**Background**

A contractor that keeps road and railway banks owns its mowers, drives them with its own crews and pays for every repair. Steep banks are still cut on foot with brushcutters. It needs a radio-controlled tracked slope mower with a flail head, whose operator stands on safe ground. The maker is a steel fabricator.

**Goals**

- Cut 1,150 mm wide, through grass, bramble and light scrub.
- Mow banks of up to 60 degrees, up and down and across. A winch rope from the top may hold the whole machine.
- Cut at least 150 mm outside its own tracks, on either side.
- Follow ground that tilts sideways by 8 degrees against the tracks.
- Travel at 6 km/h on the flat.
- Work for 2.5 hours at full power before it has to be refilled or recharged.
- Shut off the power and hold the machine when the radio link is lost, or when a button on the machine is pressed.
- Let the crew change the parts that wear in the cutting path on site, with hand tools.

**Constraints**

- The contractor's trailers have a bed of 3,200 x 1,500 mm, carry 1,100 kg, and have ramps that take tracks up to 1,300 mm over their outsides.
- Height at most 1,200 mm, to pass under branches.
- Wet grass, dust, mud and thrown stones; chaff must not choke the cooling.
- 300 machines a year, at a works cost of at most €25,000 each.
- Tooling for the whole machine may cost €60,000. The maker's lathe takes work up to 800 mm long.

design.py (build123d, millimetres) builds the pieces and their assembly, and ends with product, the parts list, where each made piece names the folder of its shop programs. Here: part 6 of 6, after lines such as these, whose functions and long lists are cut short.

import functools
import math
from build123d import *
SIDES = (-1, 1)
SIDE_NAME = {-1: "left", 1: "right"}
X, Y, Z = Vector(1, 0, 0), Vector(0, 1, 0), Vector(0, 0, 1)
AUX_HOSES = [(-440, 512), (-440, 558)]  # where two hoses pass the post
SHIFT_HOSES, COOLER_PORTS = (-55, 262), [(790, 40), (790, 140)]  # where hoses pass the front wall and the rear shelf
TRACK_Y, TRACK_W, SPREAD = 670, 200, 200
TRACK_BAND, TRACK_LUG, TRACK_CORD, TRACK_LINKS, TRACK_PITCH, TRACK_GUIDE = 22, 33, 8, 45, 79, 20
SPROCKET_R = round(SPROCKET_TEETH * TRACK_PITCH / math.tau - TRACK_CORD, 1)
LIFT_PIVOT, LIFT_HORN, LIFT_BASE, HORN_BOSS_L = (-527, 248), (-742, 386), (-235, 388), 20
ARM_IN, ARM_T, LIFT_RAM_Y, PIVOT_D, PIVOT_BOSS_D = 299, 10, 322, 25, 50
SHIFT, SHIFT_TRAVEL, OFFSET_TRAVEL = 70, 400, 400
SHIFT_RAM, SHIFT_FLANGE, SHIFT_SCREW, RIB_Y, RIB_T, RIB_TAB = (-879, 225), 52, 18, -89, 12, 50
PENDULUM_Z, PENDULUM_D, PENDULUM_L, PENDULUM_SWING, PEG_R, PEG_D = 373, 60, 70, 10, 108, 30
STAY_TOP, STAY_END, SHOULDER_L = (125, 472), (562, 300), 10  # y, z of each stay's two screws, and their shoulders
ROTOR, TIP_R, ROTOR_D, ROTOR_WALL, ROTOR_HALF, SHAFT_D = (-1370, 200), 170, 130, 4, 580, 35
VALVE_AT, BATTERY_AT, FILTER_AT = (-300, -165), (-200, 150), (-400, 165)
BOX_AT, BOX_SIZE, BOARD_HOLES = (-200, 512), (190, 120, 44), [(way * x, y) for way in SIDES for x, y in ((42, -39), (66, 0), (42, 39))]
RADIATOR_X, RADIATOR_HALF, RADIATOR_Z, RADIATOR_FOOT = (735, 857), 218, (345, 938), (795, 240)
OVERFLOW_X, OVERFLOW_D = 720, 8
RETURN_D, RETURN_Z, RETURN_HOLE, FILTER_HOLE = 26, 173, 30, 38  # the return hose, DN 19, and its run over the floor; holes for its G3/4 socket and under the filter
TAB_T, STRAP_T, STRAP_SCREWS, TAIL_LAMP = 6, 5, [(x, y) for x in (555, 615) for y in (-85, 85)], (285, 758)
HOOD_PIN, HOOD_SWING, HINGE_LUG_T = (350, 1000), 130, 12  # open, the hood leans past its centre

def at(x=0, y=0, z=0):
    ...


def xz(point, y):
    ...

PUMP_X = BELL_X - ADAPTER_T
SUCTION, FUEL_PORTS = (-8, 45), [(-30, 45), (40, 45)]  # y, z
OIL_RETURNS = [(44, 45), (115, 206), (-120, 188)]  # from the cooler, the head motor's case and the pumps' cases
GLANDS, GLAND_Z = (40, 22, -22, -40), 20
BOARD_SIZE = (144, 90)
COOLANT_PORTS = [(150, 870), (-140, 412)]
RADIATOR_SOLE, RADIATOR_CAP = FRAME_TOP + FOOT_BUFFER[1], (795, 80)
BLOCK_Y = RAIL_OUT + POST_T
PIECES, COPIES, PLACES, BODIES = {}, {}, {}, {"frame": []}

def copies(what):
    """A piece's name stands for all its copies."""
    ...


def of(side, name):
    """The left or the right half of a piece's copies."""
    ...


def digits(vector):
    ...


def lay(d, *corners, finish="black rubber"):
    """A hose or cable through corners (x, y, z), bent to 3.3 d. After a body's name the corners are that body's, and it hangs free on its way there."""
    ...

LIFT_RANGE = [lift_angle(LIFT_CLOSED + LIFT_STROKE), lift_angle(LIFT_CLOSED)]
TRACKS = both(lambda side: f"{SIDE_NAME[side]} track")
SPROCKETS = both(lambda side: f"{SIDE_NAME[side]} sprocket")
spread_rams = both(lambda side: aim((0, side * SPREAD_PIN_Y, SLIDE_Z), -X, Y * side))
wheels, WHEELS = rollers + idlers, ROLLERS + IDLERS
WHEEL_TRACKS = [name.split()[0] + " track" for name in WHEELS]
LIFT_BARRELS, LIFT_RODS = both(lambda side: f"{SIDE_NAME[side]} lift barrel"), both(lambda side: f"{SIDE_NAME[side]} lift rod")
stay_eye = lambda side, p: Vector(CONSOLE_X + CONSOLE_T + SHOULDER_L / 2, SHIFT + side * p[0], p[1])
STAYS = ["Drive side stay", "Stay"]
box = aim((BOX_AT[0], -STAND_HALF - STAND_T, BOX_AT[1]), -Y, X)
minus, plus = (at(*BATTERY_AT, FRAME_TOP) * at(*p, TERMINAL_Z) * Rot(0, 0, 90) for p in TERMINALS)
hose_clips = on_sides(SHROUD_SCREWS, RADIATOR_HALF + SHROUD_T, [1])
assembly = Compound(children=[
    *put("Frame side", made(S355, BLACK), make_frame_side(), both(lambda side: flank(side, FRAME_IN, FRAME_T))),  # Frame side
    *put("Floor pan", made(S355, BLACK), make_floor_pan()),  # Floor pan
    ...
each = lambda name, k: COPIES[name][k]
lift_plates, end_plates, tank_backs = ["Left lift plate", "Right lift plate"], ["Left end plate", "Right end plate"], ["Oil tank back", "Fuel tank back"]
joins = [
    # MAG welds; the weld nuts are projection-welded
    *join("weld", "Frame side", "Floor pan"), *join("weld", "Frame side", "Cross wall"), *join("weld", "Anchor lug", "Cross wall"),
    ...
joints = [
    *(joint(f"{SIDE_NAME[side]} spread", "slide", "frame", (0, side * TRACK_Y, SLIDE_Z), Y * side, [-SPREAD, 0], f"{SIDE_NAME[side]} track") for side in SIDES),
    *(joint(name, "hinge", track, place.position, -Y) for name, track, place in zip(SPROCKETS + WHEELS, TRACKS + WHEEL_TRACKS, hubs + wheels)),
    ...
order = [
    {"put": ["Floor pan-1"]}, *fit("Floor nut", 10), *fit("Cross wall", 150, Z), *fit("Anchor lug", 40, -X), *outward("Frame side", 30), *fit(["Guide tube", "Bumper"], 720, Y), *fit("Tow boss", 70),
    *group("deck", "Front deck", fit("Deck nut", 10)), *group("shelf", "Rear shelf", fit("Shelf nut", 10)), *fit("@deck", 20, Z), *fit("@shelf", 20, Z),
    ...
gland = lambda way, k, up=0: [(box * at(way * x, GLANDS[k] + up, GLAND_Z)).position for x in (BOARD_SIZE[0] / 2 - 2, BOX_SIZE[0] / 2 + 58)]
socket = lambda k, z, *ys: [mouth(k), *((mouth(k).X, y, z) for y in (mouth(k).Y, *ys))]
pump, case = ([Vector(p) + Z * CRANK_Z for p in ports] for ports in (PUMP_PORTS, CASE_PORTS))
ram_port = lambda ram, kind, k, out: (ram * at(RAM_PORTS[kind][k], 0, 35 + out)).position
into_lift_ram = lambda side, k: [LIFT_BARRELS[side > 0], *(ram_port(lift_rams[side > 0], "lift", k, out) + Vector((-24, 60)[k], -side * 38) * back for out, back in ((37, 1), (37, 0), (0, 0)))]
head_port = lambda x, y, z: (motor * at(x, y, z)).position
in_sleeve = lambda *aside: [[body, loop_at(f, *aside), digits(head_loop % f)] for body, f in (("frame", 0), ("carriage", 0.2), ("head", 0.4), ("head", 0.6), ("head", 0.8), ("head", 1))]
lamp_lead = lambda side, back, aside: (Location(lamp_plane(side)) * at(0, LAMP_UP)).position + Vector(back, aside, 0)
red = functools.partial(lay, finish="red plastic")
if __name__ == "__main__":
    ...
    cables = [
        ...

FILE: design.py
        lay(11, (-404, 375, 521), (-366, 375, 521), (-366, 115, 518), (-428, 115, 518)),
        lay(38, (-428, SUCTION[0], 357), (-315, SUCTION[0], 357)),
        *(lay(11, (x, -BLOCK_Y, z), (x, -183, z), (-266 + 34 * k, -183, z), (-266 + 34 * k, -183, 416)) for k, (x, z) in enumerate(AUX_HOSES)),
        lay(RETURN_D, (*FILTER_AT, 312), (*FILTER_AT, RETURN_Z), (695, COOLER_PORTS[1][1], RETURN_Z), (*COOLER_PORTS[1], 240), (*COOLER_PORTS[1], RADIATOR_Z[0])),
        lay(RETURN_D, (*COOLER_PORTS[0], RADIATOR_Z[0]), (*COOLER_PORTS[0], 240), (695, COOLER_PORTS[0][1], RETURN_Z), *((x, OIL_RETURNS[0][0], z) for x, z in ((-342, RETURN_Z), (-342, 357), (-428, 357)))),
        lay(13, pump[5], (-372, -148, 470), (-372, -148, 416)),
        lay(13, (-383, -150, 390), (-428, -150, 390), (-428, 95, 390), (-413, 138, 390)),
        *(lay(11, (-212, -150 + 12 * k, 343 + side * 8), (-118 - 12 * k, -150 + 12 * k, 343 + side * 8), (-118 - 12 * k, side * 50, 343 + side * 8), *([(-118 - 12 * k, side * 50, 250)] if not k else [(-130, side * 50, 232), (-73, side * 150, 250)]),
              *([ram_port(ram, "spread", k, 38)] if k else []), ram_port(ram, "spread", k, 0)) for side, ram in zip(SIDES, spread_rams) for k in (0, 1)),
        *(lay(11, (-334 - 34 * k, -183, 416), (-334 - 34 * k, -183, 458), (-342 - 40 * k, -245, 458), *into_lift_ram(-1, k)) for k in (0, 1)),
        *(lay(11, (-345 - 14 * k, -125, 362), (-345 - 14 * k, -60, 390), (-345 - 14 * k, 85, 390), (-345 - 14 * k, 85, 462), (-345 - 14 * k, 245 - 25 * k, 462), *into_lift_ram(1, k)) for k in (0, 1)),
        *(lay(11, (-378 + 14 * k, -125, 340), (-378 + 14 * k, -62 + 14 * k, 340), (-378 + 14 * k, -62 + 14 * k, SHIFT_HOSES[1]), (-664 + 14 * k, -62 + 14 * k, SHIFT_HOSES[1]), (-664 + 14 * k, 20, SHIFT_HOSES[1]),
              "carriage", (-664 + 14 * k, 80, z + 14), (-664 + 14 * k, 165, z), (-780, 165, z), (-780, SHIFT + RIB_Y + RIB_T + 20, z), (SHIFT_RAM[0] + SHIFT_FLANGE / 2, SHIFT + RIB_Y + RIB_T + 20, z)) for k, z in enumerate((237, 213))),
        *({"d": d, "finish": "black rubber", "through": [["frame", [-630, y, z], digits(-X)], *in_sleeve(*aside), ["head", digits(head_port(*port)), digits(-Y)]]}
          for d, y, z, aside, port in ((24, 387, 632, (15, 6), (10, -20, -205)), (28, 423, 626, (-13, 5), (10, 22, -205)), (13, 405, 592, (2, -17), (-24, 0, -170)))),
        {"d": 60, "finish": "black plastic", "through": in_sleeve(0, 0)},  # the spiral sleeve round these three
        lay(24, (490, 80, 775), (535, 80, 775), (600, *COOLANT_PORTS[0]), (751, *COOLANT_PORTS[0])),
        lay(24, (532, *COOLANT_PORTS[1]), (751, *COOLANT_PORTS[1])),
        lay(OVERFLOW_D, (RADIATOR_CAP[0], RADIATOR_CAP[1] + 24, 946), (RADIATOR_CAP[0], 150, 946), *((OVERFLOW_X, hose_clips[0].position.Y + 6, z) for z in (946, 330)), finish="#c9c4bc plastic"),
        lay(10, (-58, -30, 668), (-15, -30, 668), (40, -138, 668), (164, -138, 668)),
        lay(10, (-58, 40, 668), (110, 40, 668)),
        lay(6, (-76, -30, 668), (-130, -30, 668), (-200, 0, 636), (-230, 0, 636)),  # the weighted pick-up, which follows the fuel on a slope
        red(10, (plus * at(0, -10, -6)).position, (-85, 192, 481), (-45, 175, 475), (100, 175, 475)),
        lay(10, (minus * at(-62, 0, 4)).position, (-260, 74, 491), (-170, 74, 491), (-60, 76, 524), (PUMP_X, 76, 524)),
        red(8, (545, 145, 620), (575, 145, 620), (605, 100, 650), (605, 56, 650)),
        red(8, (420, 160, 600), (350, 160, 600), (330, 160, 470), (290, 160, 470)),
        red(8, (plus * at(10, 0, -6)).position, (-140, 272, 481), (-125, 272, 660), (-125, 244, 660)),
        red(6, (-125, 206, 672), (-125, 183, 672), (-50, 183, 690), (-20, 118, 650), (120, 122, 600), (120, 138, 528), (140, 138, 528)),
        red(6, (-125, 224, 689), (-125, 224, 740), (70, 165, 800), (122, 150, 800), (122, 82, 800), (150, 82, 800)),
        red(5, (plus * at(-31, 0, 26)).position, (-140, 161, 592), (-47, 100, 592), (-47, -200, 592), *gland(1, 0, 2.5)[::-1]),
        lay(5, (PUMP_X, -110, 530), (-30, -110, 530), (-30, -240, 549.5), *gland(1, 0, -2.5)[::-1]),
        lay(6, *gland(1, 1), (-47, -290, 560), (-47, -290, 610), (-47, -224, 653), (-105, -224, 653)),
        lay(6, *gland(1, 2), (270, -230, 590), (350, -230, 590), (350, -182, 590)),
        lay(6, *gland(1, 3), (60, -262, 472), (560, -262, 600), (590, -TAIL_LAMP[0], TAIL_LAMP[1] - 3), (640, -TAIL_LAMP[0], TAIL_LAMP[1] - 3)),
        *(lay(5, (640, side * TAIL_LAMP[0], TAIL_LAMP[1] + 3), (600, side * TAIL_LAMP[0], TAIL_LAMP[1] + 3), (600, side * 200, 935), (644, side * 52, 935), (644, side * 52, 1018), (611, side * 52, 1018)) for side in SIDES),
        lay(10, *socket(2, 579, -200), *gland(-1, 0)[::-1]),
        lay(6, *gland(-1, 1), (-378, -330, 566), (-378, -370, 566)),
        lay(6, *gland(-1, 2), (-415, -240, 560), (-415, -240, 760), (200, -210, 880), (325, -160, 930), "hood", (300, -125, 955), (-200, -125, 930), (-440, -125, 905), (-620, -143, 850), lamp_lead(-1, 60, -3), lamp_lead(-1, 0, -3)),
        lay(5, "hood", lamp_lead(-1, 0, 3), lamp_lead(-1, 50, 3), lamp_lead(1, 50, 0), lamp_lead(1, 0, 0)),
        lay(6, *socket(3, 537, -210), (-353, -232, 472), *gland(-1, 3)[::-1]),
        lay(6, (box * at(0, 2 - BOARD_SIZE[1] / 2, GLAND_Z)).position, (BOX_AT[0], -273, 412), (BOX_AT[0], -232, 412), (BOX_AT[0], -232, 585), (-305, -60, 585), (-305, 190, 585), (-345, 232, 600), (-345, 232, 660), (-237, 232, 660)),
        lay(6, *socket(0, 604, -190), (-345, -224, 640), (-231, -224, 640)),
        lay(6, *socket(1, 590, -264), (60, -264, 590), (565, -205, 575), (605, -120, 650), (605, -56, 650)),
        lay(10, *socket(4, 575), (-390, -12, 540), (-390, -150, 530), (-300, -150, 490), (-300, -150, 416)),
        lay(8, *socket(5, 548), (-328, 0, 548)),
        *(lay(8, (x0, 0, 540), (x1, 0, 540)) for x0, x1 in ((-270, -223), (-165, -113))),

        lay(6, (-55, 0, 545), (-18, 0, 545), (-18, -58, 520), (-18, -58, 388), (-18, 0, 388), (-50, 0, 388)),
        lay(5, *socket(6, 605), (-440, -70, 614), (-556.5, -70, 614)),
        lay(5, *socket(7, 605), (-390, 24, 605), (-390, 24, 860), (-330, -70, 925), (-213.5, -70, 925)),
        lay(8, *socket(8, 574), (-45, 62, 574), (-10, 75, 650), (110, 75, 650)),
        lay(6, *socket(9, 594, 216), (-353, 216, 675), (-237, 216, 675)),
        lay(6, *socket(10, 606, 183), (-353, 183, 650), (-135, 183, 650), (-135, 206, 650)),
    ]

    drive = lambda name, fixed, moving, rated, peak, speed, brake=False: {"joint": name, "by": [fixed, moving], "rated": rated, "peak": peak, "speed": speed, "brake": brake}
    running = lambda turns: {name: 360 * turns for name in ("crankshaft", "fan", "head motor")}
    PASS = 900
    product = {
        "name": "Radio-controlled tracked slope mower with flail head",
        "yearly": 300,
        "pieces": PIECES,
        "bodies": BODIES,
        "joins": joins,
        "joints": joints,
        "stops": [
            *({"joint": f"{SIDE_NAME[side]} spread", "at": end, "between": of(side, "Spread rod") + of(side, "Spread barrel")} for side in SIDES for end in (-SPREAD, 0)),
            *({"joint": "side shift", "at": side * SHIFT_TRAVEL / 2 - SHIFT, "between": ["Carriage sleeve-1", *copies(lift_plates[side > 0])]} for side in SIDES),
            *({"joint": "hand offset", "at": side * OFFSET_TRAVEL / 2, "between": of(side, "Console cheek") + of(side, "Hitch lug")} for side in SIDES),
            *({"joint": "lift", "at": end, "between": ["Lift rod-1", "Lift barrel-1"]} for end in LIFT_RANGE),
            {"joint": "offset pin", "at": 0, "between": ["Offset pin-1", "Lock plate-1"]},
            {"joint": "hood", "at": 0, "between": ["Hood foot-1", "Hood buffer-1"]}, {"joint": "hood", "at": HOOD_SWING, "between": ["Left hood hinge-1", "Hoop-1"]},
            *({"joint": "pendulum", "at": way * PENDULUM_SWING, "between": ["Stop peg-1", "Console plate-1"]} for way in SIDES),
        ],
        "loops": [{"between": [name, "lift"], "at": digits(xz(LIFT_HORN, side * LIFT_RAM_Y)), "axis": [0, 1, 0]} for name, side in zip(LIFT_RODS, SIDES)],
        "couples": [
            {"follows": "rotor", "drive": "head motor", "between": ["Rotor pulley-1", "Motor pulley-1"], "belt": "V-belt-2"},
            *({"follows": name, "drive": SPROCKETS[k], "between": [wheel, each("Sprocket", k)], "belt": each("Track", k)}
              for name, wheel, k in zip(WHEELS, copies(["Track roller", "Idler wheel"]), map(TRACKS.index, WHEEL_TRACKS))),
        ],
        "springs": [{"copy": copy, "from": ["console", digits(stay_eye(side, STAY_TOP))], "to": ["head", digits(stay_eye(side, STAY_END))]} for copy, side in zip(copies(STAYS), SIDES)],
        "drives": [
            drive("crankshaft", "Engine-1", "Crankshaft-1", 64, 85, 18000),
            drive("fan", "Fan motor-1", "Fan impeller-1", 0.7, 1.5, 15600),
            *(drive(name, motor, hub, 600, 735, 1110, True) for name, motor, hub in zip(SPROCKETS, COPIES["Track motor"], COPIES["Track hub"])),
            *(drive(f"{SIDE_NAME[side]} spread", *of(side, "Spread barrel"), *of(side, "Spread rod"), 10700, 10700, 30, True) for side in SIDES),
            drive("lift", "Lift barrel-1", "Lift rod-1", 2700, 2700, 12, True),  # two cylinders pull 10.7 kN each, on 126 of lever at the least
            drive("side shift", "Shift rod-1", "Shift barrel-1", 10700, 10700, 80, True),
            drive("head motor", "Head motor-1", "Head motor shaft-1", 46, 57, 16800),
        ],
        "tools": [{"on": "Head shell-1", "at": [ROTOR[0], SHIFT, ROTOR[1] - TIP_R], "payload_kg": 0}],  # the carrier's load is the head, which is drawn
        "rolls": {"along": [-1, 0, 0], "wheels": [["ground roller", "Ground roller-1"]]},  # the sprockets drive it, on tracks that run round
        "cables": cables,
        "order": order,
        "show": [
            {"move": {"lift": 24, "left spread": -SPREAD, "right spread": -SPREAD, **running(1)}, "seconds": 1.2},
            {"move": {"side shift": -SHIFT_TRAVEL / 2 - SHIFT, "pendulum": 8, **running(2)}, "seconds": 1.2},
            {"move": {"side shift": SHIFT_TRAVEL / 2 - SHIFT, "pendulum": -8, "left spread": 0, "right spread": 0, **running(3)}, "seconds": 1.4},
            {"move": {"pendulum": 0, "side shift": 0, **running(4)}, "seconds": 0.7},
            {"move": {"lift": 0, **running(5)}, "seconds": 0.8},
            {"move": {"roll": PASS, **{name: round(math.degrees(PASS / (SPROCKET_R + TRACK_CORD))) for name in SPROCKETS}, **running(8)}, "seconds": 2.4, "steady": True},
        ],
        "spec": {
            "size": [None, 1540, 1050],
            "grams": 940000,  # 790 kg of carrier and about 150 of head
            "volts": 12,
            "loads": [{"on": "Tow pin-1", "newtons": 8000, "way": [1, 0, 0]}, {"joint": "rotor", "newton_metres": 57}],  # held on a slope of 60 degrees; 250 bar at the head's motor
        },
    }
